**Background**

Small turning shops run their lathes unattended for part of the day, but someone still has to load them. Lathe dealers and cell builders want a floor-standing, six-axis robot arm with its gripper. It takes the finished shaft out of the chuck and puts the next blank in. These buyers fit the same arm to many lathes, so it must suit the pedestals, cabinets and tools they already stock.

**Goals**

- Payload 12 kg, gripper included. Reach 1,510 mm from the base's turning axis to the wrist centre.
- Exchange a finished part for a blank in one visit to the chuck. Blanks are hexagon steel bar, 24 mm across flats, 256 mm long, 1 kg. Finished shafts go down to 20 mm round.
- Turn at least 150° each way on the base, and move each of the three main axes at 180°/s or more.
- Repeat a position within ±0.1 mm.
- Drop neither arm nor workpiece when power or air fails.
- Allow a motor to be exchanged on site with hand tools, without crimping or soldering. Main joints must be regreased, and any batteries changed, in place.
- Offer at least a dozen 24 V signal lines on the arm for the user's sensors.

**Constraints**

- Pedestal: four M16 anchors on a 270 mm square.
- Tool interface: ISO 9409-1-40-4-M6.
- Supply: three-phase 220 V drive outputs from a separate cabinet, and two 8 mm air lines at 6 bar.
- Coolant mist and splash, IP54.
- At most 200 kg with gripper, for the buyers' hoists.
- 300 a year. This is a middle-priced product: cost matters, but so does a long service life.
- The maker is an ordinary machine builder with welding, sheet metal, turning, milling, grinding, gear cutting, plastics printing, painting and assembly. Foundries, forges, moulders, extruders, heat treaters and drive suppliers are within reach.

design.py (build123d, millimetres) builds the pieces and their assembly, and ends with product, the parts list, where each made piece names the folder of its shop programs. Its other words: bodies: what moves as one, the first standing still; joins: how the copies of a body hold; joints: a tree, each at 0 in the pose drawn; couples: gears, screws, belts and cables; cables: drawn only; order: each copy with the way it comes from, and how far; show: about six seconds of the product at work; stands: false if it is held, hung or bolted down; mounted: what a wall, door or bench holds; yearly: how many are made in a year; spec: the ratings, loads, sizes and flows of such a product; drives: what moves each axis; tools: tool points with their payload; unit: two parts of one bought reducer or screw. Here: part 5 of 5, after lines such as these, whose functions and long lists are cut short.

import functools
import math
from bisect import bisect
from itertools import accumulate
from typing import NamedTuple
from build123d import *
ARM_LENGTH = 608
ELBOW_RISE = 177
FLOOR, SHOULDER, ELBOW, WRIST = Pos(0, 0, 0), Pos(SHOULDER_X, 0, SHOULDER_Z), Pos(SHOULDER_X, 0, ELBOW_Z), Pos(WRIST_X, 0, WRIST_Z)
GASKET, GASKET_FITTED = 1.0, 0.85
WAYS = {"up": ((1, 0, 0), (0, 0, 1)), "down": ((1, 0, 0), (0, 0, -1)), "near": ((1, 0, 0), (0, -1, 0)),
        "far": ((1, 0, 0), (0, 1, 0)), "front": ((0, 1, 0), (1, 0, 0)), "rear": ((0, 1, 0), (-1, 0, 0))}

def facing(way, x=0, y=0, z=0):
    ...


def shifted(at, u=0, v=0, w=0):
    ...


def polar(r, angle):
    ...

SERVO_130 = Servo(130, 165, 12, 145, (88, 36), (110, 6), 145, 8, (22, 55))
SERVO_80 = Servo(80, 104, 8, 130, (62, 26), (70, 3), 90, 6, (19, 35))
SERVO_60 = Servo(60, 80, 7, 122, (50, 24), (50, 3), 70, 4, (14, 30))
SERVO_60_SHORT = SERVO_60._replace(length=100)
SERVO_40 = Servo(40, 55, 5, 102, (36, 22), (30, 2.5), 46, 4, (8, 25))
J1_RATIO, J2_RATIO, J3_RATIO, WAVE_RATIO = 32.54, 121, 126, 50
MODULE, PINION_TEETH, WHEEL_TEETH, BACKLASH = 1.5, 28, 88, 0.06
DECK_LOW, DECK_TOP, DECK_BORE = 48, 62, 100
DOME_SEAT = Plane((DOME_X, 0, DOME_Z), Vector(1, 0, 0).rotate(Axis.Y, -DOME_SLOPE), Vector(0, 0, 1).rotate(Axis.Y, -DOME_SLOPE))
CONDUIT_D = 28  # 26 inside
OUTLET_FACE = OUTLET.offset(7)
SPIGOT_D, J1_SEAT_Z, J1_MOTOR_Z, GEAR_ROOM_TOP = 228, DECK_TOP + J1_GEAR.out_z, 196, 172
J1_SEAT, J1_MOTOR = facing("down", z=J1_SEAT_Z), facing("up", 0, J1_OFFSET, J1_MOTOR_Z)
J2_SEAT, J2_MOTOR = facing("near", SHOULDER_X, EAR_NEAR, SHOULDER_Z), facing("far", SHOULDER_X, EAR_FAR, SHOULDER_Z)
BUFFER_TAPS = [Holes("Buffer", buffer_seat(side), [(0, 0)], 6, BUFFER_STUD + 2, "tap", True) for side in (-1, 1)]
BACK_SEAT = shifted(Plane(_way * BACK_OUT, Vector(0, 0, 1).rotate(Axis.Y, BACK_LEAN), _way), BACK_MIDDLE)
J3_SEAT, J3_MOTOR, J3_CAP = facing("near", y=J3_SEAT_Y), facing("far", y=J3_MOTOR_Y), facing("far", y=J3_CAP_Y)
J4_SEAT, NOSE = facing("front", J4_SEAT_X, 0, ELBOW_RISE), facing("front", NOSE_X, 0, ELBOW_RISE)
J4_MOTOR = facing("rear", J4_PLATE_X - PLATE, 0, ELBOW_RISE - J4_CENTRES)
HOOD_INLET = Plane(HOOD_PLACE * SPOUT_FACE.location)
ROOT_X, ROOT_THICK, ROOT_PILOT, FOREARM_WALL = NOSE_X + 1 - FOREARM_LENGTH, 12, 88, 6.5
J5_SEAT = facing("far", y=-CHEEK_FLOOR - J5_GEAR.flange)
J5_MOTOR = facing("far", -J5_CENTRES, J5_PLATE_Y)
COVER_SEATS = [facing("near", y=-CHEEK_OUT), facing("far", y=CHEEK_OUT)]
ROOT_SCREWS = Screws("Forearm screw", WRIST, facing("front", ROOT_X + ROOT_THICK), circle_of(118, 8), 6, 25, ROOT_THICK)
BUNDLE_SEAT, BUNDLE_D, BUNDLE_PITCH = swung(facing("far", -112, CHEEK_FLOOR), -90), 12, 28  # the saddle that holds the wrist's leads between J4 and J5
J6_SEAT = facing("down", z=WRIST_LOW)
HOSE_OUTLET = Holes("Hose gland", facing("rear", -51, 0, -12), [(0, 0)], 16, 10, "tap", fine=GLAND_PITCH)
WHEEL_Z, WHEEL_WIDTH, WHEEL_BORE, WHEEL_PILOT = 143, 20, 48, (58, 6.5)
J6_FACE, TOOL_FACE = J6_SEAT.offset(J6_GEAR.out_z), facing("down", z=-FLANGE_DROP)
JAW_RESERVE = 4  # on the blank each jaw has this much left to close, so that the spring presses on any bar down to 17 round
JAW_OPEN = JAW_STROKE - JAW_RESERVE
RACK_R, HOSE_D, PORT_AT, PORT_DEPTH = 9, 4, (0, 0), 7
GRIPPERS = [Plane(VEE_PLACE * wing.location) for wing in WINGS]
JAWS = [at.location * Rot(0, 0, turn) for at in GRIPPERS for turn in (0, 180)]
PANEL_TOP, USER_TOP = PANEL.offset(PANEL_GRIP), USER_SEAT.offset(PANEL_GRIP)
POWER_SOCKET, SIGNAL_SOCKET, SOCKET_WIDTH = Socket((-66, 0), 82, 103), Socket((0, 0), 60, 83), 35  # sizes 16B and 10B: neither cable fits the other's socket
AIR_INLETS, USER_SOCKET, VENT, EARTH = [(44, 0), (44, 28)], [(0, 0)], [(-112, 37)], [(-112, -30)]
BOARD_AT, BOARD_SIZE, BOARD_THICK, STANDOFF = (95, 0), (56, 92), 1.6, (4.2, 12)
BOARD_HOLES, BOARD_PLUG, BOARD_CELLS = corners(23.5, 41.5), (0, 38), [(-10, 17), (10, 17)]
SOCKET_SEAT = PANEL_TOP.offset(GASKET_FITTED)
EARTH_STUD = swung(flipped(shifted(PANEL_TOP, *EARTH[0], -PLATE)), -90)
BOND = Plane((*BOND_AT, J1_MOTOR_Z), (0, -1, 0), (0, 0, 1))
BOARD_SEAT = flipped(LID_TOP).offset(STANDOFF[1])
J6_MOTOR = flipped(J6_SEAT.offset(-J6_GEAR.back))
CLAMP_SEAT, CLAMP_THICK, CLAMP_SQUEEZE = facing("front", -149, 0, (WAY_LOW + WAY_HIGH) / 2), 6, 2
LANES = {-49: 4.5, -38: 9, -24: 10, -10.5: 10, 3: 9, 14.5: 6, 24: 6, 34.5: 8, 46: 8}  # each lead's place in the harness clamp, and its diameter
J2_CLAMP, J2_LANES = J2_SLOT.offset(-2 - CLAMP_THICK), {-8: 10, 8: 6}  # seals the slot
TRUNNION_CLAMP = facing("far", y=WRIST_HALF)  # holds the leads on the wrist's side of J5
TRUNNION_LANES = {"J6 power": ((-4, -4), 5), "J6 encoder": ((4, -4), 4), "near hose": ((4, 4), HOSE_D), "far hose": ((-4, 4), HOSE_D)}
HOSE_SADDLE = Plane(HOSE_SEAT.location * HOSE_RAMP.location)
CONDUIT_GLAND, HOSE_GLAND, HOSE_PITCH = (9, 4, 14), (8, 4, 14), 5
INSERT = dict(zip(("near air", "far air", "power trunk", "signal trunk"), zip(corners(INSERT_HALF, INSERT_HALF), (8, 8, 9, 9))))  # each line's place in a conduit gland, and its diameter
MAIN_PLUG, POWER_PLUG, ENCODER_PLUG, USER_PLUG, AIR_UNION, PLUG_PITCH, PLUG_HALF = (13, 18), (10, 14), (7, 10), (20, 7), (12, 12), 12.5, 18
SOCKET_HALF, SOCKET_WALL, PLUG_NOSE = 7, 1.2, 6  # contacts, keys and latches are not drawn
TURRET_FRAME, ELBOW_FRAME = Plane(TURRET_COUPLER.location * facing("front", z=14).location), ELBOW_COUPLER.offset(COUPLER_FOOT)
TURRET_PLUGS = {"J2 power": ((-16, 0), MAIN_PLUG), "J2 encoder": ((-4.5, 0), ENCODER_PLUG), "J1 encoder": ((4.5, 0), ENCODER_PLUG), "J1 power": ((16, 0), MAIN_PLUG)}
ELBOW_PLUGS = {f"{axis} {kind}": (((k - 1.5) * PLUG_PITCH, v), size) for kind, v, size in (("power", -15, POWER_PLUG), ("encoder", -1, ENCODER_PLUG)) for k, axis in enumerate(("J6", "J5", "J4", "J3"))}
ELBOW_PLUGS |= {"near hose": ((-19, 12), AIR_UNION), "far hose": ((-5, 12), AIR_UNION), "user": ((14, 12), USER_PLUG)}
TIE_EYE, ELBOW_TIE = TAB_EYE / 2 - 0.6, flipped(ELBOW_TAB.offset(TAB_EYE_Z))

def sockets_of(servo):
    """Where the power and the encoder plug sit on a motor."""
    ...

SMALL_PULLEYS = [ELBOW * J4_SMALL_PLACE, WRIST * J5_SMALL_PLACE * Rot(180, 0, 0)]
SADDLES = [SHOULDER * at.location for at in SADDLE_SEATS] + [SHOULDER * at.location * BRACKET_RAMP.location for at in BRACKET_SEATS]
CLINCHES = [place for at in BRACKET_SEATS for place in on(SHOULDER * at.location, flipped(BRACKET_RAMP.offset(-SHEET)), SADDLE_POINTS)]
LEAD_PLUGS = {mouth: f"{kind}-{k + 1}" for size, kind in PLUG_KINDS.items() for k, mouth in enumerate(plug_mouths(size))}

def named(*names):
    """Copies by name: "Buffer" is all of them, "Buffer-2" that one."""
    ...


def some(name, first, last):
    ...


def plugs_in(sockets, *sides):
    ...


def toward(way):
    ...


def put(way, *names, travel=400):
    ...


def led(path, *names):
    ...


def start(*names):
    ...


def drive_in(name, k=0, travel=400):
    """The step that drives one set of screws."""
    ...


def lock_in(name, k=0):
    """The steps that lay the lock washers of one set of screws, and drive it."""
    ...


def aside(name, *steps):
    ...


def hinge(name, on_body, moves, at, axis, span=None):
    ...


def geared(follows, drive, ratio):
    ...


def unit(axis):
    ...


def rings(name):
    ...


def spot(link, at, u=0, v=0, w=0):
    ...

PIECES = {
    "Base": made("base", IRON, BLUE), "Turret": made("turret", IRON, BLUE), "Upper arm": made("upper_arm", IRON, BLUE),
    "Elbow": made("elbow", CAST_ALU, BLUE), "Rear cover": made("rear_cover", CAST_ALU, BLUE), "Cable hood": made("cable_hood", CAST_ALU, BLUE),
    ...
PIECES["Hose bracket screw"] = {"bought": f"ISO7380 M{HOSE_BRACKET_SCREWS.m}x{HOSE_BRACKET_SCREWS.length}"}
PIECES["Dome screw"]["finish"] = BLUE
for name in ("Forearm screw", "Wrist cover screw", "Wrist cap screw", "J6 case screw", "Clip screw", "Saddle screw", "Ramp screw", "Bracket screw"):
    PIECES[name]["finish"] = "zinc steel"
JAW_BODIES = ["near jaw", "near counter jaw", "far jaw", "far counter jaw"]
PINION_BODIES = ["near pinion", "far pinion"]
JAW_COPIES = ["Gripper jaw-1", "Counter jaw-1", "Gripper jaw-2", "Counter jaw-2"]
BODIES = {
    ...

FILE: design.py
    **{body: [JAW_COPIES[k], *some("Claw", 2 * k + 1, 2 * k + 2), *some("Claw screw", 4 * k + 1, 4 * k + 4)] for k, body in enumerate(JAW_BODIES)},
    **{body: [f"Gripper pinion-{k + 1}"] for k, body in enumerate(PINION_BODIES)},
}

X, Y, Z, MINUS_Y = (1, 0, 0), (0, 1, 0), (0, 0, 1), (0, -1, 0)
JOINTS = [
    hinge("J1", "base", "turret", (0, 0, DECK_TOP + 20), Z, (-170, 170)),
    hinge("J2", "turret", "upper arm", spot(FLOOR, J2_SEAT, w=12), Y, (-90, 153)),
    hinge("J3", "upper arm", "elbow", spot(ELBOW, J3_SEAT, w=12), MINUS_Y, (-90, 150)) | {"after": {"J5": 180}},
    hinge("J4", "elbow", "forearm", spot(ELBOW, J4_SEAT, w=6), X, (-190, 190)),
    hinge("J5", "forearm", "wrist", WRIST.position, MINUS_Y, (90 - 135, 90 + 135)),
    hinge("J6", "wrist", "flange", spot(WRIST, J6_SEAT, w=7), Z, (-360, 360)),
    hinge("J1 input", "turret", "J1 wheel", (0, 0, WHEEL_Z), Z), hinge("J1 motor", "turret", "J1 rotor", J1_MOTOR.origin, Z),
    hinge("J2 motor", "turret", "J2 rotor", J2_MOTOR.origin, Y), hinge("J3 motor", "elbow", "J3 rotor", spot(ELBOW, J3_MOTOR), MINUS_Y),
    hinge("J4 input", "elbow", "J4 wheel", spot(ELBOW, J4_SEAT, w=-14), X), hinge("J4 motor", "elbow", "J4 rotor", spot(ELBOW, J4_MOTOR), X),
    hinge("J5 input", "forearm", "J5 wheel", spot(WRIST, J5_SEAT), MINUS_Y), hinge("J5 motor", "forearm", "J5 rotor", spot(WRIST, J5_MOTOR), MINUS_Y),
    hinge("J6 motor", "wrist", "J6 rotor", spot(WRIST, J6_MOTOR), Z),
    *({"name": body, "type": "slide", "on": "flange", "moves": body, "at": spot(WRIST, Plane(jaw), 10, 0, 19), "axis": toward(Plane(jaw).x_dir), "range": [-JAW_RESERVE, JAW_OPEN]}
      for body, jaw in zip(JAW_BODIES, JAWS)),
    *(hinge(body, "flange", body, spot(WRIST, at, w=11), toward(-at.z_dir)) for body, at in zip(PINION_BODIES, GRIPPERS)),
]

ORDER = [
    start("Base"),
    put("up", *some("Eyebolt", 1, 4)), put("up", "Drum seal"), put("far", "Grease plug-1"),
    aside("centre gear", start("Centre gear"), put("up", *rings("Gear"))),
    aside("J1 reducer", start(*unit("J1")), put("up", "J1 case seal"), put("up", "@centre gear"), drive_in("Centre gear screw")),
    aside("turret", start("Turret"), put("down", "@J1 reducer"), drive_in("J1 case screw")),
    aside("J1 tube", start("J1 cable tube"), put("up", "Tube ring")),
    put("up", "@turret"), drive_in("J1 output screw"), put("down", "@J1 tube"), drive_in("Tube screw"), put("up", "Tube seal"),
    put("up", "Cable tab-2"), drive_in("Harness post screw"), put("up", "Earth lock washer-2"), put("up", "Earth lug-2"), drive_in("Turret earth screw"),
    aside("J1 motor", start("Main motor-1", "Main motor shaft-1"), put("down", "Motor seal-1"), put("down", "Pinion"), put("down", "Pinion washer"), drive_in("Pinion screw")),
    put("up", "@J1 motor"), drive_in("J1 motor screw"), put("up", "Grease plug-2", "Grease plug-3"), put("up", "Eyebolt-5"),
    led([(0, 0, 5), (0, 14, 0), (0, 0, 300)], "Motor coupler"), drive_in("Coupler screw", 0),
    aside("J2 reducer", start(*unit("J2")), put("far", "J2 case seal")), put("near", "@J2 reducer"), drive_in("J2 case screw"),
    aside("J2 adapter", start("J2 output adapter"), put("near", "J2 dowel")), put("near", "@J2 adapter"), drive_in("J2 adapter screw"),
    aside("J2 motor", start("Main motor-2", "Main motor shaft-2"), put("near", "Motor seal-2")), put("far", "@J2 motor"), drive_in("J2 motor screw"),
    put("far", "J2 lead clamp"),  # with the motor's two leads in its slits, after their plugs have gone through the slot
    *(aside(name.lower(), start(name), put(Plane(CLINCHES[2 * k]), *some("Clinch nut", 2 * k + 1, 2 * k + 2))) for k, name in enumerate(("Lower bracket", "Upper bracket"))),
    aside("upper arm", start("Upper arm"), put("far", "J3 dowel"), put("near", "Grease plug-4", "J3 grease plug-1"),
          *(put(taps.at, f"Buffer-{k + 1}", f"Buffer stud-{k + 1}") for k, taps in enumerate(BUFFER_TAPS)),
          led([(0, -3, 0), (0, 0, -30), (0, -200, 0)], "@lower bracket"), put("near", "@upper bracket"), *lock_in("Bracket screw", 0), *lock_in("Bracket screw", 1)),
    put("near", "@upper arm"), drive_in("J2 output screw"),
    aside("J3 reducer", start(*unit("J3")), put("far", "J3 case seal")),
    aside("J4 reducer", start(*unit("J4")), put("rear", "J4 pulley"), drive_in("J4 pulley screw")),
    aside("J4 motor", start("J4 motor", "J4 motor shaft"), put("front", "J4 motor plate"), drive_in("J4 motor screw"), put("front", "J4 motor pulley"),
          put(Plane(SMALL_PULLEYS[0]).y_dir, "Pulley set screw-1")),
    aside("J4 output", start("J4 output flange"), put("front", "Forearm seal"), put("rear", *rings("J4"))),
    aside("elbow", start("Elbow"), put("near", "Hood gasket"), put("near", "Cable hood"), drive_in("Hood screw"), put("near", "@J3 reducer"), drive_in("J3 case screw"), put("down", "J3 grease plug-2"),
          put("far", "J3 input seal"), put("far", "J3 motor", "J3 motor shaft"), drive_in("J3 motor screw"), put("front", "@J4 reducer"), drive_in("J4 case screw"),
          led([(-3, 0, 0), (0, 0, 16), (-400, 0, 0)], "@J4 motor"), {"put": named("J4 belt"), "in_place": "wound"},  # slipped over the pulleys while the motor is slid in
          drive_in("J4 plate screw"), put("front", "J4 seal"), put("front", "@J4 output"), drive_in("J4 output screw"), put("front", "J4 cable tube"), drive_in("J4 tube screw"),
          put("rear", "Cable tab-3"), drive_in("Elbow tab screw"), put("rear", "Harness coupler"), drive_in("Coupler screw", 1)),
    put("far", "@elbow"), drive_in("J3 output screw"),
    put("near", "Hub cap"),
    aside("J5 motor", start("J5 motor", "J5 motor shaft"), put("near", "J5 motor plate"), drive_in("J5 motor screw"), put("near", "J5 motor pulley"),
          put(Plane(SMALL_PULLEYS[1]).y_dir, "Pulley set screw-2")),
    aside("J5 reducer", start(*unit("J5")), put("far", "J5 case seal")),
    aside("J6 drive", start(*unit("J6")), put("up", "J6 case seal"), put("up", "J6 motor", "J6 motor shaft"), drive_in("J6 motor screw")),
    aside("wrist", start("Wrist body"), put("rear", "Hose gland"), put("far", "Hose bracket"), drive_in("Hose bracket screw")),
    aside("trunnion", start("Trunnion"), put("near", *rings("J5"))),
    aside("forearm", start("Forearm"), put("front", "@wrist"), put("near", "@J5 reducer"), drive_in("J5 case screw"), drive_in("J5 output screw"),
          put("far", "@trunnion"), drive_in("Trunnion screw"), put("far", "J5 seal"), put("down", "@J6 drive"), drive_in("J6 case screw"),
          put("down", "Tool flange"), drive_in("Flange screw"), put("near", "@J5 motor"), put("near", "J5 pulley"), put("near", "Pulley washer"),
          drive_in("J5 pulley screw"), {"put": named("J5 belt"), "in_place": "wound"}, drive_in("J5 plate screw")),  # the belt is slipped over as at J4
    put("front", "@forearm"), *(led([(45, 0, 0), (0, 2 * u, 2 * v)], f"Forearm screw-{k + 1}") for k, (u, v) in enumerate(ROOT_SCREWS.points)),
    # The wrist's leads are threaded back through trunnion and J4 tube to the elbow's coupler, plug by plug, and then clamped.
    put("far", "Trunnion clamp"), put("far", "Forearm saddle", "Forearm saddle liner"), drive_in("Forearm saddle screw"), {"put": named("Elbow tie"), "in_place": "tied"},
    put(HOSE_SADDLE, "Hose saddle", "Hose saddle liner"), drive_in("Hose saddle screw"),
    # The main harness goes in at the connector window, plugs first: under the deck, up the J1 tube, out of the turret's open hole, up the arm and into the hood's.
    # Then its sleeve is wrapped round it, and the glands are shut on it and screwed in.
    *(led([(side * (PLUG_NOSE + 1), 0, 0), (0, 0, 5), (0, 14, 0), (0, 0, 300)], *plugs_in(TURRET_PLUGS, side)) for side in (-1, 1)),
    led([(PLUG_HALF + 2, 0, 0), (35, 0, -22), (0, 300, 0)], *plugs_in(ELBOW_PLUGS, -1)), put("rear", *plugs_in(ELBOW_PLUGS, 1)),  # a hand reaches the first through the user plate's opening
    {"put": named("Cable tie"), "in_place": "tied"}, put("near", "Conduit gland-1"), led([HOOD_INLET.z_dir * 14, (0, -300, 0)], "Conduit gland-2"),
    *(put(Plane(place), f"Saddle-{k + 1}", f"Saddle liner-{k + 1}") for k, place in enumerate(SADDLES)),
    drive_in("Saddle screw", 0), drive_in("Saddle screw", 1), *lock_in("Ramp screw", 0), *lock_in("Ramp screw", 1),
    *(put("near", f"Hose clip-{k}", f"Hose clip liner-{k}") for k in (1, 2)), drive_in("Clip screw", 0), drive_in("Clip screw", 1),
    aside("connector plate", start("Connector plate"), put("rear", "Power socket gasket", "Socket gasket"), put("rear", "Power socket", "Cabinet socket"),
          drive_in("Socket screw"), put("rear", "Air bulkhead-1", "Air bulkhead-2", "Vent plug"),
          put("rear", "Earth seal"), drive_in("Earth screw"), put("front", "Earth lock washer-1"), put("front", "Earth lug-1"), put("front", "Earth nut")),
    led([(-30, 0, 0), (0, 0, 40), (-300, 0, 0)], "Harness clamp"),  # with the leads in its slits, while the plate lies aside on their loops
    put("rear", "Connector gasket"), put("rear", "@connector plate"), drive_in("Connector plate screw"), put("rear", "Cable tab-1"), drive_in("Cable tab screw"),
    aside("battery lid", start("Battery lid"), put("rear", "Board standoff"), put("front", "Battery board"), drive_in("Board screw")),
    put("rear", "Battery gasket"), put("rear", "@battery lid"), drive_in("Battery lid screw"),
    put("down", "Floor gasket"), put("down", "Floor plate"), *lock_in("Floor plate screw"),
    *(led([DOME_SEAT.z_dir * 60, (-400, 0, 0)], name) for name in ("Dome gasket", "Dome")), put(DOME_SEAT, "Dome sleeve", travel=90), drive_in("Dome screw", travel=90),
    put("far", "J3 cap gasket"), put("far", "J3 motor cap"), put("far", "J3 cap sleeve"), drive_in("J3 cap screw"),
    aside("user plate", start("User plate"), put("far", "User socket")), put("far", "User gasket"), put("far", "@user plate"), drive_in("User plate screw"),
    put(BACK_SEAT, "Rear gasket"), put(BACK_SEAT, "Rear cover"), drive_in("Rear cover screw"), put("up", "Wrist cap gasket"), put("up", "Wrist cap"), drive_in("Wrist cap screw"),
    *(step for k, at in enumerate(COVER_SEATS) for step in (put(at, f"Wrist gasket-{k + 1}"), put(at, f"Wrist cover-{k + 1}"), drive_in("Wrist cover screw", k))),
    aside("tool adapter", start("Tool adapter"), put("up", "Dowel")), put("down", "@tool adapter"), drive_in("Adapter screw"),
    aside("grippers", start("Gripper bracket"), *(step for k, at in enumerate(GRIPPERS) for step in (
        put(at, f"Tool dowel-{k + 5}", f"Gripper diamond pin-{k + 1}"), put(at, f"Gripper-{k + 1}", *JAW_COPIES[2 * k:2 * k + 2], f"Gripper pinion-{k + 1}"), drive_in("Gripper screw", k),
        put(at, f"Work rest-{k + 1}"), drive_in("Rest screw", k),
        put(at, *some("Claw", 4 * k + 1, 4 * k + 4)), drive_in("Claw screw", 2 * k), drive_in("Claw screw", 2 * k + 1)))),
    aside("post", start("Tool post"), put("up", *some("Tool dowel", 1, 2)), put("down", *some("Tool dowel", 3, 4))),
    put("down", "@post"), put("down", "@grippers"), drive_in("Post screw"), *(put(at.y_dir, f"Workpiece-{k + 1}") for k, at in enumerate(GRIPPERS)),
]

# Rails, all from the cabinet: six 220 V three-phase drive outputs and 24 V 3.5 A for the brakes come in by the 16B power socket; 5 V 0.9 A for the encoders,
# their six RS-485 pairs and the 16 user lines (24 V 2 A) by the 10B signal socket. The battery board holds the encoders at 3.6 V while the cabinet is off.
# The stop buttons act in the cabinet: they cut the drive outputs and the brake rail, so that every brake closes.
#   axis  drive output    contact, plug  brake, 24 V  power lead (phases and earth, brake pair)   encoder lead (5 V, battery, RS-485)
#   J1    10 A, 30 peak   40 A, 30 A     0.9 A        10 mm, 4 x 1.5 + 2 x 0.25 mm2               6 mm, by the turret's coupler
#   J2    10 A, 30 peak   40 A, 30 A     0.9 A        10 mm, 4 x 1.5 + 2 x 0.25 mm2               6 mm, by the turret's coupler
#   J3    4.2 A, 13 peak  16 A, 13 A     0.45 A       7 mm, 4 x 0.75 + 2 x 0.14 mm2               4 mm, from the elbow's coupler
#   J4    2.6 A, 7.8 peak 16 A, 13 A     0.3 A        6 mm, 4 x 0.5 + 2 x 0.14 mm2                4 mm, from the elbow's coupler
#   J5    1.5 A, 4.5 peak 10 A, 13 A     0.3 A        5 mm, 4 x 0.25 + 2 x 0.14 mm2               4 mm, through the J4 tube
#   J6    0.9 A, 2.7 peak 10 A, 13 A     0.25 A       5 mm, 4 x 0.25 + 2 x 0.14 mm2               4 mm, through tube and trunnion
# All cores have thin ETFE insulation. The 9 mm power trunk holds 20 cores of J3 to J6 and their common 1.5 mm2 earth (7.1 laid up), the 9 mm signal trunk 40 cores of 0.14 mm2 (7.4).
# The main harness is one finished part from the connector plate to the two couplers. Each motor has its own two leads, which unplug at a coupler while the motor stays on.
# Each trunk parts into tails of unlike length, so that their plugs pass one behind the other; the air tubes are plain and go in last. The largest plug on each way:
#   way under the deck, 110 x 19.5, and J1 tube, 41: 13 x 18      gland holes, 30.5 clear before the split glands go in: 20 x 7 and 10 x 14
#   J2 slot, 40 x 17: 13 x 18                                     J4 tube, 23, and trunnion, 30: 10 x 14
# Between the glands the trunks and the two 8 mm air lines lie loose in a limp sleeve of coated aramid cloth that is wrapped round them, with a rubber cuff at each saddle.
# They fill 43 % of it. The sleeve has no least radius of its own; with J3 at either end the lines bend to 46, five of their diameters. They are not drawn in it
# J4 twists the wrist's leads over 580, between the elbow's tie and the forearm's saddle. For J5 they lie in a flat coil under the far cover, between that saddle and the
# trunnion's clamp, which closes from 1.1 to 1.9 turns. Two 4 mm hoses go with them to the wrist's gland and the hose bracket, and from there in a coil of three turns round
# the tool post, which opens to two turns and closes to four as J6 turns. Each opens one gripper, and its spring shuts it.
# Earth: the connector plate has its own stud, and the turret a bond past the J1 bearings; elbow, forearm and wrist are earthed by the cores of the motors that they carry.
POWER, SIGNAL, AIR, GREEN_YELLOW = "orange rubber", "dark grey rubber", "#30303a plastic", "#9ac020 plastic"
UP, DOWN, FRONT, REAR, FAR = (WAYS[way][1] for way in ("up", "down", "front", "rear", "far"))
BODY_FRAMES = {"base": FLOOR, "turret": FLOOR, "upper arm": SHOULDER, "elbow": ELBOW, "forearm": WRIST, "wrist": WRIST, "flange": WRIST}


BASE_LEADS = {  # finish, place on the connector plate, lane in the harness clamp, place in the J1 tube
    "earth": (GREEN_YELLOW, (-72, -10), -49, (10, -14)), "power trunk": (POWER, (-66, 10), -38, (-1, -14.5)), "J1 power": (POWER, (-72, 28), -24, (-11.5, -8)),
    "J2 power": (POWER, (-59, 28), -10.5, (1, -4)), "signal trunk": (SIGNAL, (0, 8), 3, (12.5, -2)), "J1 encoder": (SIGNAL, (-4, 22), 14.5, (-15, 2)),
    "J2 encoder": (SIGNAL, (6, 22), 24, (-7, 4)), "near air": (AIR, AIR_INLETS[1], 34.5, (5, 8)), "far air": (AIR, AIR_INLETS[0], 46, (-4, 14))}
ELBOW_LEADS = {"J3 power": 7, "J4 power": 6, "J5 power": 5, "J6 power": 5, "user": 6} | {f"J{axis} encoder": 4 for axis in range(3, 7)}  # diameters
BUNDLE = {"J5 encoder": (4, -4), "J5 power": (3.3, 0.4), "near hose": (0, -4), "far hose": (0, 3.6), "J6 encoder": (-4, -4), "J6 power": (-3.3, 0.4)}  # up and across, in tie and saddle
SPIRAL_R, SPIRAL_STEP, SPIRAL_QUARTERS, SPIRAL_Y = 40, 2.4, 4, (75.5, 81)  # the flat coil of J5: first radius, loss in a quarter turn, length, its two layers
SPIRAL = {"J6 encoder": (2.2, 0), "J6 power": (2.3, 1), "near hose": (-2.2, 0), "far hose": (-2.4, 1)}  # outward, layer
COIL_R, COIL_TURNS, COIL_PITCH, COIL_TOP, COIL_START = 28, 3, 10, -153, -30

# The points that each lead passes where it lies free, in its link's frame
LOOPS = {  # behind the connector plate, which can be drawn off by 150; the cells' leads reach as far
    "earth": [(-213, -77, 93), (-172, -83, 132), (-221, -73, 142), (-253, -59, 98), (-226, -49, 43)],
    "power trunk": [(-201, -79, 68), (-158, -80, 107), (-214, -62, 143), (-244, -37, 95), (-222, -42, 36)],
    "J1 power": [(-207, -69, 60), (-173, -68, 111), (-209, -47, 144), (-254, -42, 112), (-230, -47, 56)],
    "J2 power": [(-212, -58, 60), (-170, -48, 95), (-212, -31, 144), (-254, -18, 96), (-226, -14, 45)],
    "signal trunk": [(-199, -14, 73), (-167, -15, 102), (-219, 9, 143), (-254, 17, 96), (-227, 11, 43)],
    "J1 encoder": [(-213, -3, 67), (-176, 1, 97), (-215, 16, 145), (-253, 26, 97), (-227, 20, 44)],
    "J2 encoder": [(-213, 7, 67), (-175, 12, 98), (-215, 24, 145), (-253, 33, 97), (-227, 29, 44)],
    "near air": [(-215, 41, 61), (-172, 41, 95), (-217, 50, 144), (-257, 57, 97), (-228, 48, 43)],
    "far air": [(-206, 43, 79), (-171, 56, 118), (-222, 68, 143), (-257, 67, 96), (-227, 57, 43)],
    "red": [(-230, 100, 131), (-201, 117, 102), (-228, 122, 59), (-242, 93, 81), (-232, 75, 125), (-232, 19, 122)],
    "black": [(-230, 97, 128), (-204, 114, 104), (-229, 120, 62), (-240, 96, 83), (-228, 77, 121), (-230, 21, 118)],
}
UNDER_DECK = {
    "earth": [(-90, -44, 30), (-19, -24, 20)], "power trunk": [(-86, -33, 28), (-30, -23, 25)], "J1 power": [(-95, -23, 28), (-44, -16, 23)],
    "J2 power": [(-92, -8, 27), (-28, -7, 21)], "signal trunk": [(-95, 3, 29), (-19, 1, 18)], "J1 encoder": [(-90, 12, 29), (-46, 7, 27)],
    "J2 encoder": [(-91, 21, 29), (-37, 10, 24)], "near air": [(-93, 30, 29), (-24, 16, 20)], "far air": [(-91, 43, 29), (-32, 25, 22)],
}
IN_TURRET = {
    "earth": [(11, -21, 226), (30, -51, 236)], "power trunk": [(-6, -22, 239), (-21, -58, 262), (-43, -122, 248)],
    "signal trunk": [(8, -14, 234), (-13, -65, 262), (-32, -121, 250)], "near air": [(5, -4, 236), (-14, -58, 270), (-34, -122, 260)],
    "far air": [(0, 3, 241), (-22, -54, 272), (-43, -119, 260)], "J1 power": [(-26, 13, 246), (-91, 48, 254), (-117, -15, 220)],
    "J2 power": [(-9, -2, 238), (-50, -5, 271), (-84, -52, 261)], "J1 encoder": [(-21, 15, 230), (-61, 7, 251), (-75, -38, 248)],
    "J2 encoder": [(-15, 8, 246), (-63, 3, 265), (-80, -40, 252)],
}
TO_MAIN_MOTORS = {
    "J1 power": [(37, -52, 281), (18, -31, 318), (-7, -5, 322)], "J1 encoder": [(43, -54, 265), (41, -19, 299)], "J2 power": [(54, -54, 233), (144, -14, 268), (155, -12, 308)],
    "J2 encoder": [(68, -48, 254), (148, -3, 299), (163, 1, 319)],
}
ALONG_J2_MOTOR = {
    "J2 power": [(134, 99, 349), (131, 122, 355)], "J2 encoder": [(198, 78, 351), (245, 131, 361)],
}
IN_HOOD = {
    "power trunk": [(83, -116, 164), (86, -81, 183)], "signal trunk": [(71, -118, 164), (73, -81, 184)], "near air": [(73, -109, 160), (77, -76, 176), (61, -31, 180)],
    "far air": [(84, -106, 160), (89, -74, 176), (67, -17, 180)],
}
BEFORE_COUPLER = {
    "J3 power": [(72, 2, 204)], "J4 power": [(68, -8, 206)], "J5 power": [(67, -17, 206)], "J6 power": [(65, -22, 203)], "user": [(63, -1, 185)], "J3 encoder": [(63, 5, 193)],
    "J4 encoder": [(60, -6, 193)], "J5 encoder": [(58, -16, 192)], "J6 encoder": [(56, -24, 192)],
}
BEHIND_COUPLER = {
    "J3 power": [(-40, 31, 176), (-31, 30, 133), (-6, 46, 54), (-3, 53, 53), (12, 90, 44)],
    "J3 encoder": [(-34, 19, 168), (-36, 26, 126), (-15, 44, 61), (-12, 51, 55), (-13, 91, 46)], "J4 power": [(-42, -9, 200), (-43, -42, 166), (-23, -44, 137)],
    "J4 encoder": [(-26, 8, 175), (-11, 11, 135)], "user": [(-21, 46, 149), (-5, 51, 141), (57, 34, 158)], "J5 power": [(-22, -7, 205), (-45, -13, 181)],
    "J6 power": [(-24, -18, 204), (-42, -24, 160)], "J5 encoder": [(-17, -7, 192), (-40, -23, 171)], "J6 encoder": [(-41, -24, 186), (-50, -30, 159)],
    "near hose": [(-37, -21, 183), (-41, -23, 180), (-30, -31, 155)], "far hose": [(-30, -5, 178), (-38, -10, 170)],
}

UNDER_COVER = {
    "J5 power": [(-89, 74, 33), (-112, 79, 42), (-143, 79, 23), (-199, 78, 10)], "J5 encoder": [(-93, 72, 30), (-111, 82, 36), (-165, 78, 20), (-205, 61, -4)],
    "J6 encoder": [(-49, 75, -24)], "J6 power": [(-59, 78, -23)], "near hose": [(-52, 76, -13)], "far hose": [(-52, 79, -19)],
}
IN_WRIST = {
    "J6 power": [(27, 86, -6), (14, 81, 9), (11, 79, 10), (-7, 23, 20)], "J6 encoder": [(24, 76, -16), (20, 74, -4), (12, 69, 3), (7, 25, 19)],
    "near hose": [(20, 80, -20), (25, 86, 28), (-3, 80, 5), (-9, 22, -10), (-12, 19, -11)], "far hose": [(22, 86, -7), (10, 83, 6), (5, 79, 7), (-6, 33, -4), (-15, 16, -6)],
}
ROUND_WRIST = {
    "near hose": [(-84, 9, -31), (-53, 30, -75), (-31, 52, -142)], "far hose": [(-84, 10, -23), (-54, 37, -77), (-28, 54, -138)],
}


def via(body, point, way=None):
    """A station of a cable, in its link's own frame."""
    return body, BODY_FRAMES[body].position + Vector(*point), way


def along(body, points):
    return [via(body, point) for point in points]


def straight(body, at, place, *depths):
    """Stations on a line along the Z of a plane."""
    return [via(body, at.from_local_coords((*place, w)), at.z_dir * math.copysign(1, depths[-1] - depths[0])) for w in depths]


def lead(d, finish, *stations):
    """A station without a direction takes that of the arc through its two neighbours."""
    through = []
    for k, (body, point, way) in enumerate(stations):
        if way is None:
            before, after = point - stations[k - 1][1], stations[k + 1][1] - point
            way = before.normalized() * after.length + after.normalized() * before.length
        through.append([body, [round(c, 2) for c in point], [round(c, 4) for c in Vector(*way).normalized()]])
    return {"d": d, "finish": finish, "through": through}


def from_base(name, *end):
    """A lead from the back of the connector plate, round its loop, through the harness clamp and up the J1 tube, in which it twists."""
    finish, panel, lane, tube = BASE_LEADS[name]
    back = 16 if finish == AIR else 22 - GASKET_FITTED
    return lead(LANES[lane], finish, via("base", PANEL_TOP.from_local_coords((*panel, -back)), FRONT), *along("base", LOOPS[name]), *straight("base", CLAMP_SEAT, (lane, 0), -6, 16),
                *along("base", UNDER_DECK[name]), via("base", (*tube, DECK_TOP), UP), via("turret", (*tube, J1_MOTOR_Z), UP), *along("turret", IN_TURRET[name]), *end)


def plug(servo, k, at, turn=0, swivel=0):
    """Where a lead meets the side of a motor's angled plug."""
    u, v, w = sockets_of(servo)[k]
    return at.from_local_coords((Vector(u, v, w + 8) + Vector(0, -0.05 * servo.side - 2.5).rotate(Axis.Z, swivel)).rotate(Axis.Z, turn))


def at_coupler(name, side):
    """Where a lead comes to its plug (-1) or leaves the mating one (1)."""
    body, at, plugs = ("turret", TURRET_FRAME, TURRET_PLUGS) if name in TURRET_PLUGS else ("elbow", ELBOW_FRAME, ELBOW_PLUGS)
    return via(body, at.from_local_coords((*plugs[name][0], side * PLUG_HALF)), at.z_dir)


def motor_lead(name, *stations):
    finish, d = (BASE_LEADS[name][0], LANES[BASE_LEADS[name][2]]) if name in BASE_LEADS else (POWER if "power" in name else SIGNAL, ELBOW_LEADS[name])
    return lead(d, finish, at_coupler(name, 1), *stations)


def from_hood(name, *end):
    place, d = INSERT[name]
    return lead(d, BASE_LEADS[name][0], *straight("elbow", HOOD_INLET, place, 0, -CONDUIT_GLAND[0]), *along("elbow", IN_HOOD[name]), *end)


def bundled(name, body, point, way=FRONT):
    """A lead's station in the wrist's bundle."""
    up, across = BUNDLE[name]
    return via(body, Vector(*point) + Vector(UP) * up + Vector(UP).cross(Vector(*way).normalized()) * across, way)


def to_saddle(name):
    """From the elbow's coupler through the tie, the J4 tube and the forearm to its saddle."""
    tie, seat = ELBOW_TIE.from_local_coords((BUNDLE_D / 2, TIE_EYE + BUNDLE_D / 2, 0)), BUNDLE_SEAT.offset(BUNDLE_D / 2).origin
    return [*along("elbow", BEHIND_COUPLER[name]), *(bundled(name, "elbow", tie + Vector(x, 0)) for x in (-9, 18)), bundled(name, "elbow", (106, 0, ELBOW_RISE)),
            *(bundled(name, "forearm", (x, 0, 0)) for x in (ROOT_X - 40, -290)), bundled(name, "forearm", (-205, 38, 0), (1, 0.9, 0)),
            *(bundled(name, "forearm", seat + Vector(x, 0)) for x in (-40, 7)), *along("forearm", UNDER_COVER[name])]


def to_wrist(name):
    """On round the flat coil and through the trunnion's clamp."""
    out, layer = SPIRAL[name]
    coil = [(SPIRAL_R + out - SPIRAL_STEP * k, 90 * (k - 1)) for k in range(SPIRAL_QUARTERS + 1)]
    at = facing("near", y=SPIRAL_Y[layer])
    return [*to_saddle(name),
            *(via("forearm" if 2 * k <= SPIRAL_QUARTERS else "wrist", at.from_local_coords((*polar(r, angle), 0)), at.x_dir.rotate(Axis.Y, -angle - 93)) for k, (r, angle) in enumerate(coil)),
            *along("wrist", IN_WRIST[name][:3]), *straight("wrist", TRUNNION_CLAMP, TRUNNION_LANES[name][0], CLAMP_THICK, 0), *along("wrist", IN_WRIST[name][3:])]


def hose(name, k, side):
    """To gripper k; the two hoses lie side by side."""
    port, lift = shifted(GRIPPERS[k], *PORT_AT), side * HOSE_PITCH / 2
    coil = [via("wrist" if step < 2 * COIL_TURNS else "flange", (*polar(COIL_R, COIL_START - 90 * step), COIL_TOP + lift - step * COIL_PITCH / 4), (*polar(math.tau * COIL_R, COIL_START - 90 * step - 90), -COIL_PITCH))
            for step in range(4 * COIL_TURNS + 1 - 2 * k)]
    return lead(HOSE_D, AIR, at_coupler(name, 1), *to_wrist(name), *straight("wrist", HOSE_OUTLET.at, (0, -lift), -HOSE_GLAND[0], HOSE_GLAND[2]), *along("wrist", ROUND_WRIST[name]),
                *(via("wrist", HOSE_SADDLE.from_local_coords((-side * HOSE_D / 2, v, HOSE_D / 2)), FRONT) for v in (6, -6)), *coil, *straight("flange", port, (0, 0), -10, PORT_DEPTH))


def through_saddle(place, way):
    at = Plane(SHOULDER.inverse() * place)
    return via("upper arm", at.from_local_coords((0, 0, CONDUIT_D / 2)), at.y_dir * way)


BREAKOUTS = {"power trunk": via("elbow", (87, -50, 191), (0, 1, 0.25)), "signal trunk": via("elbow", (73, -50, 189), (0, 1, 0.1))}  # where the trunks part into tails
CABLES = [
    *(from_base(name, at_coupler(name, -1)) for name in TURRET_PLUGS),
    *(from_base(name, *straight("turret", OUTLET_FACE, place, -CONDUIT_GLAND[0], 0)) for name, (place, d) in INSERT.items()),
    from_base("earth", via("turret", BOND.from_local_coords((18, 0, 3.3)), -BOND.x_dir)),
    *(lead(2, f"{colour} plastic", via("base", BOARD_SEAT.from_local_coords((BOARD_PLUG[0] + side * 1.25, BOARD_PLUG[1], BOARD_THICK + 7)), FRONT), *along("base", LOOPS[colour]),
           via("base", SOCKET_SEAT.from_local_coords((-2 * side, -20, -22)), REAR)) for colour, side in (("red", 1), ("black", -1))),
    lead(LANES[-49], GREEN_YELLOW, via("base", EARTH_STUD.from_local_coords((18, 0, 3.3)), DOWN), via("base", SOCKET_SEAT.from_local_coords((POWER_SOCKET.at[0] - 16.5, 16, -14)), FAR)),
    *(motor_lead(name, *along("turret", TO_MAIN_MOTORS[name]), via("turret", plug(SERVO_130, k, J1_MOTOR), FAR)) for k, name in enumerate(("J1 power", "J1 encoder"))),
    *(motor_lead(name, *along("turret", TO_MAIN_MOTORS[name]), *straight("turret", J2_CLAMP, (lane, 0), 2, CLAMP_THICK), *along("turret", ALONG_J2_MOTOR[name]),
                 via("turret", plug(SERVO_130, k, J2_MOTOR, 180, 60 * side), (0.87 * side, 0, 0.5))) for name, lane, k, side in zip(("J2 power", "J2 encoder"), J2_LANES, (1, 0), (1, -1))),
    lead(CONDUIT_D, "black rubber", *straight("turret", OUTLET_FACE, (0, 0), 0, CONDUIT_GLAND[2]), via("turret", (36, -272, 300), (1, -0.05, 0.8)),
         via("upper arm", (-34, -212, -28), (0.62, 0.55, 0.8)), through_saddle(SADDLES[2], 1), through_saddle(SADDLES[0], 1), via("upper arm", (0, -141, ARM_LENGTH / 2), (-0.06, 0, 1)),
         through_saddle(SADDLES[1], -1), through_saddle(SADDLES[3], -1), via("upper arm", (12, -171, ARM_LENGTH + 8), (0.55, 0, 1)), *straight("elbow", HOOD_INLET, (0, 0), CONDUIT_GLAND[2], 0)),
    *(from_hood(name, breakout) for name, breakout in BREAKOUTS.items()),
    *(from_hood(f"{side} air", at_coupler(f"{side} hose", -1)) for side in ("near", "far")),
    *(lead(d, POWER if "power" in name else SIGNAL, BREAKOUTS["power trunk" if "power" in name else "signal trunk"], *along("elbow", BEFORE_COUPLER[name]), at_coupler(name, -1))
      for name, d in ELBOW_LEADS.items()),
    *(motor_lead(name, *along("elbow", BEHIND_COUPLER[name]), via("elbow", end, way)) for name, end, way in (
        ("J3 power", plug(SERVO_80, 1, J3_MOTOR), (0, 0.5, -1)), ("J3 encoder", plug(SERVO_80, 0, J3_MOTOR), DOWN), ("J4 power", plug(SERVO_60, 0, J4_MOTOR, swivel=-90), FAR),
        ("J4 encoder", plug(SERVO_60, 1, J4_MOTOR), DOWN), ("user", USER_TOP.from_local_coords((*USER_SOCKET[0], -14)), FAR))),
    *(motor_lead(name, *to_saddle(name), via("forearm", plug(SERVO_60_SHORT, k, J5_MOTOR, -90), FRONT)) for name, k in (("J5 power", 1), ("J5 encoder", 0))),
    *(motor_lead(name, *to_wrist(name), via("wrist", plug(SERVO_40, k, J6_MOTOR, 180), (0, -1, 0.8))) for k, name in enumerate(("J6 encoder", "J6 power"))),
    hose("near hose", 0, -1), hose("far hose", 1, 1),
]

product = {
    "name": "Six-axis machine tending robot, 12 kg, 1,510 mm",
    "yearly": 300,
    "pieces": PIECES,
    "bodies": BODIES,
    "joins": [*([copy, "Upper arm-1", "snap"] for copy in named("Hub cap")), ["J2 lead clamp-1", "Turret-1", "press"], ["Trunnion clamp-1", "Trunnion-1", "press"],
              *([copy, "Battery lid-1", "press"] for copy in named("Board standoff")), ["Cable tie-1", "Cable tab-2", "tie"], ["Elbow tie-1", "Cable tab-3", "tie"],
              *([f"Clinch nut-{k + 1}", ("Lower bracket-1", "Upper bracket-1")[k // 2], "press"] for k in range(4)), ["Tube seal-1", "Turret-1", "press"], ["J3 input seal-1", "Elbow-1", "press"],
              ["J4 seal-1", "Elbow-1", "press"], ["J5 seal-1", "Forearm-1", "press"], ["Drum seal-1", "Base-1", "press"], ["Harness clamp-1", "Base-1", "press"], ["Gear bearing inner ring-1", "Centre gear-1", "press"],
              ["J4 bearing inner ring-1", "J4 output flange-1", "press"], ["J5 bearing inner ring-1", "Trunnion-1", "press"], ["Dowel-1", "Tool adapter-1", "press"],
              ["J2 dowel-1", "J2 output adapter-1", "press"], ["J3 dowel-1", "Upper arm-1", "press"],
              *([copy, "Tool post-1" if k < 4 else "Gripper bracket-1", "press"] for k, copy in enumerate(named("Tool dowel", "Gripper diamond pin"))),
              *([copy, "Motor coupler-1" if name in TURRET_PLUGS else "Harness coupler-1", "press"] for (name, side), copy in LEAD_PLUGS.items())],
    "joints": JOINTS,
    "couples": [
        geared("J1 input", "J1", J1_RATIO), {"follows": "J1 motor", "drive": "J1 input", "ratio": -WHEEL_TEETH / PINION_TEETH, "between": ["Pinion-1", "Centre gear-1"]},
        geared("J2 motor", "J2", J2_RATIO), geared("J3 motor", "J3", J3_RATIO),
        geared("J4 input", "J4", -WAVE_RATIO), {"follows": "J4 motor", "drive": "J4 input", "between": ["J4 motor pulley-1", "J4 pulley-1"], "belt": "J4 belt-1"},
        geared("J5 input", "J5", -WAVE_RATIO), {"follows": "J5 motor", "drive": "J5 input", "between": ["J5 motor pulley-1", "J5 pulley-1"], "belt": "J5 belt-1"},
        geared("J6 motor", "J6", -WAVE_RATIO),
        *({"follows": PINION_BODIES[k], "drive": JAW_BODIES[2 * k], "ratio": math.degrees(1 / RACK_R), "between": [f"Gripper pinion-{k + 1}", JAW_COPIES[2 * k]], "unit": True} for k in (0, 1)),
        *({"follows": JAW_BODIES[2 * k + 1], "drive": PINION_BODIES[k], "ratio": math.radians(RACK_R), "between": [JAW_COPIES[2 * k + 1], f"Gripper pinion-{k + 1}"], "unit": True} for k in (0, 1)),
    ],
    "drives": [  # the lesser of the reducer's rating and motor torque x ratio x efficiency (0.85 cycloidal, 0.7 strain wave)
        {"joint": "J1", "by": ["Main motor-1", "Main motor shaft-1"], "rated": 485, "peak": 1225, "speed": 235, "brake": True},
        {"joint": "J2", "by": ["Main motor-2", "Main motor shaft-2"], "rated": 585, "peak": 1500, "speed": 208, "brake": True},
        {"joint": "J3", "by": ["J3 motor-1", "J3 motor shaft-1"], "rated": 245, "peak": 612, "speed": 235, "brake": True},
        {"joint": "J4", "by": ["J4 motor-1", "J4 motor shaft-1"], "rated": 39, "peak": 98, "speed": 376, "brake": True},
        {"joint": "J5", "by": ["J5 motor-1", "J5 motor shaft-1"], "rated": 31, "peak": 73, "speed": 440, "brake": True},
        {"joint": "J6", "by": ["J6 motor-1", "J6 motor shaft-1"], "rated": 11, "peak": 33, "speed": 698, "brake": True},
        *({"joint": JAW_BODIES[2 * k], "by": [f"Gripper-{k + 1}", JAW_COPIES[2 * k]], "rated": 250, "peak": 250, "speed": 140, "brake": False} for k in (0, 1)),
    ],
    "tools": [{"on": "Tool flange-1", "at": spot(WRIST, TOOL_FACE), "payload_kg": 12}],
    "cables": CABLES,
    "order": ORDER,
    "show": [
        {"move": {"J1": -50, "J2": 30, "J3": -10, "J5": 40, "far jaw": JAW_OPEN}, "seconds": 1.2},
        {"move": {"J2": 45, "J3": 5, "J4": 45, "J5": 75}, "seconds": 0.8},
        {"move": {"far jaw": 0}, "seconds": 0.3},
        {"move": {"J6": 180}, "seconds": 0.7},
        {"move": {"near jaw": JAW_OPEN}, "seconds": 0.3},
        {"move": {"near jaw": 0}, "seconds": 0.3},
        {"move": {"J1": 20, "J2": -15, "J3": 10, "J4": -40, "J5": 30}, "seconds": 1.1},
        {"move": {"J1": 70, "J2": 40, "J3": -20, "J4": 0, "J5": 60, "J6": 90}, "seconds": 1.0},
        {"move": {"J1": 0, "J2": 0, "J3": 0, "J5": 0, "J6": 0}, "seconds": 1.1},
    ],
    "stands": False,
    "mounted": ["Base-1"],
    "spec": {"grams": 164500, "volts": 220, "ip": 54, "mates": [["Tool flange-1", "PCD 40"], ["Base-1", "holes 270"]]},  # 160 kg of robot, and an estimated 4.5 kg of gripper
}
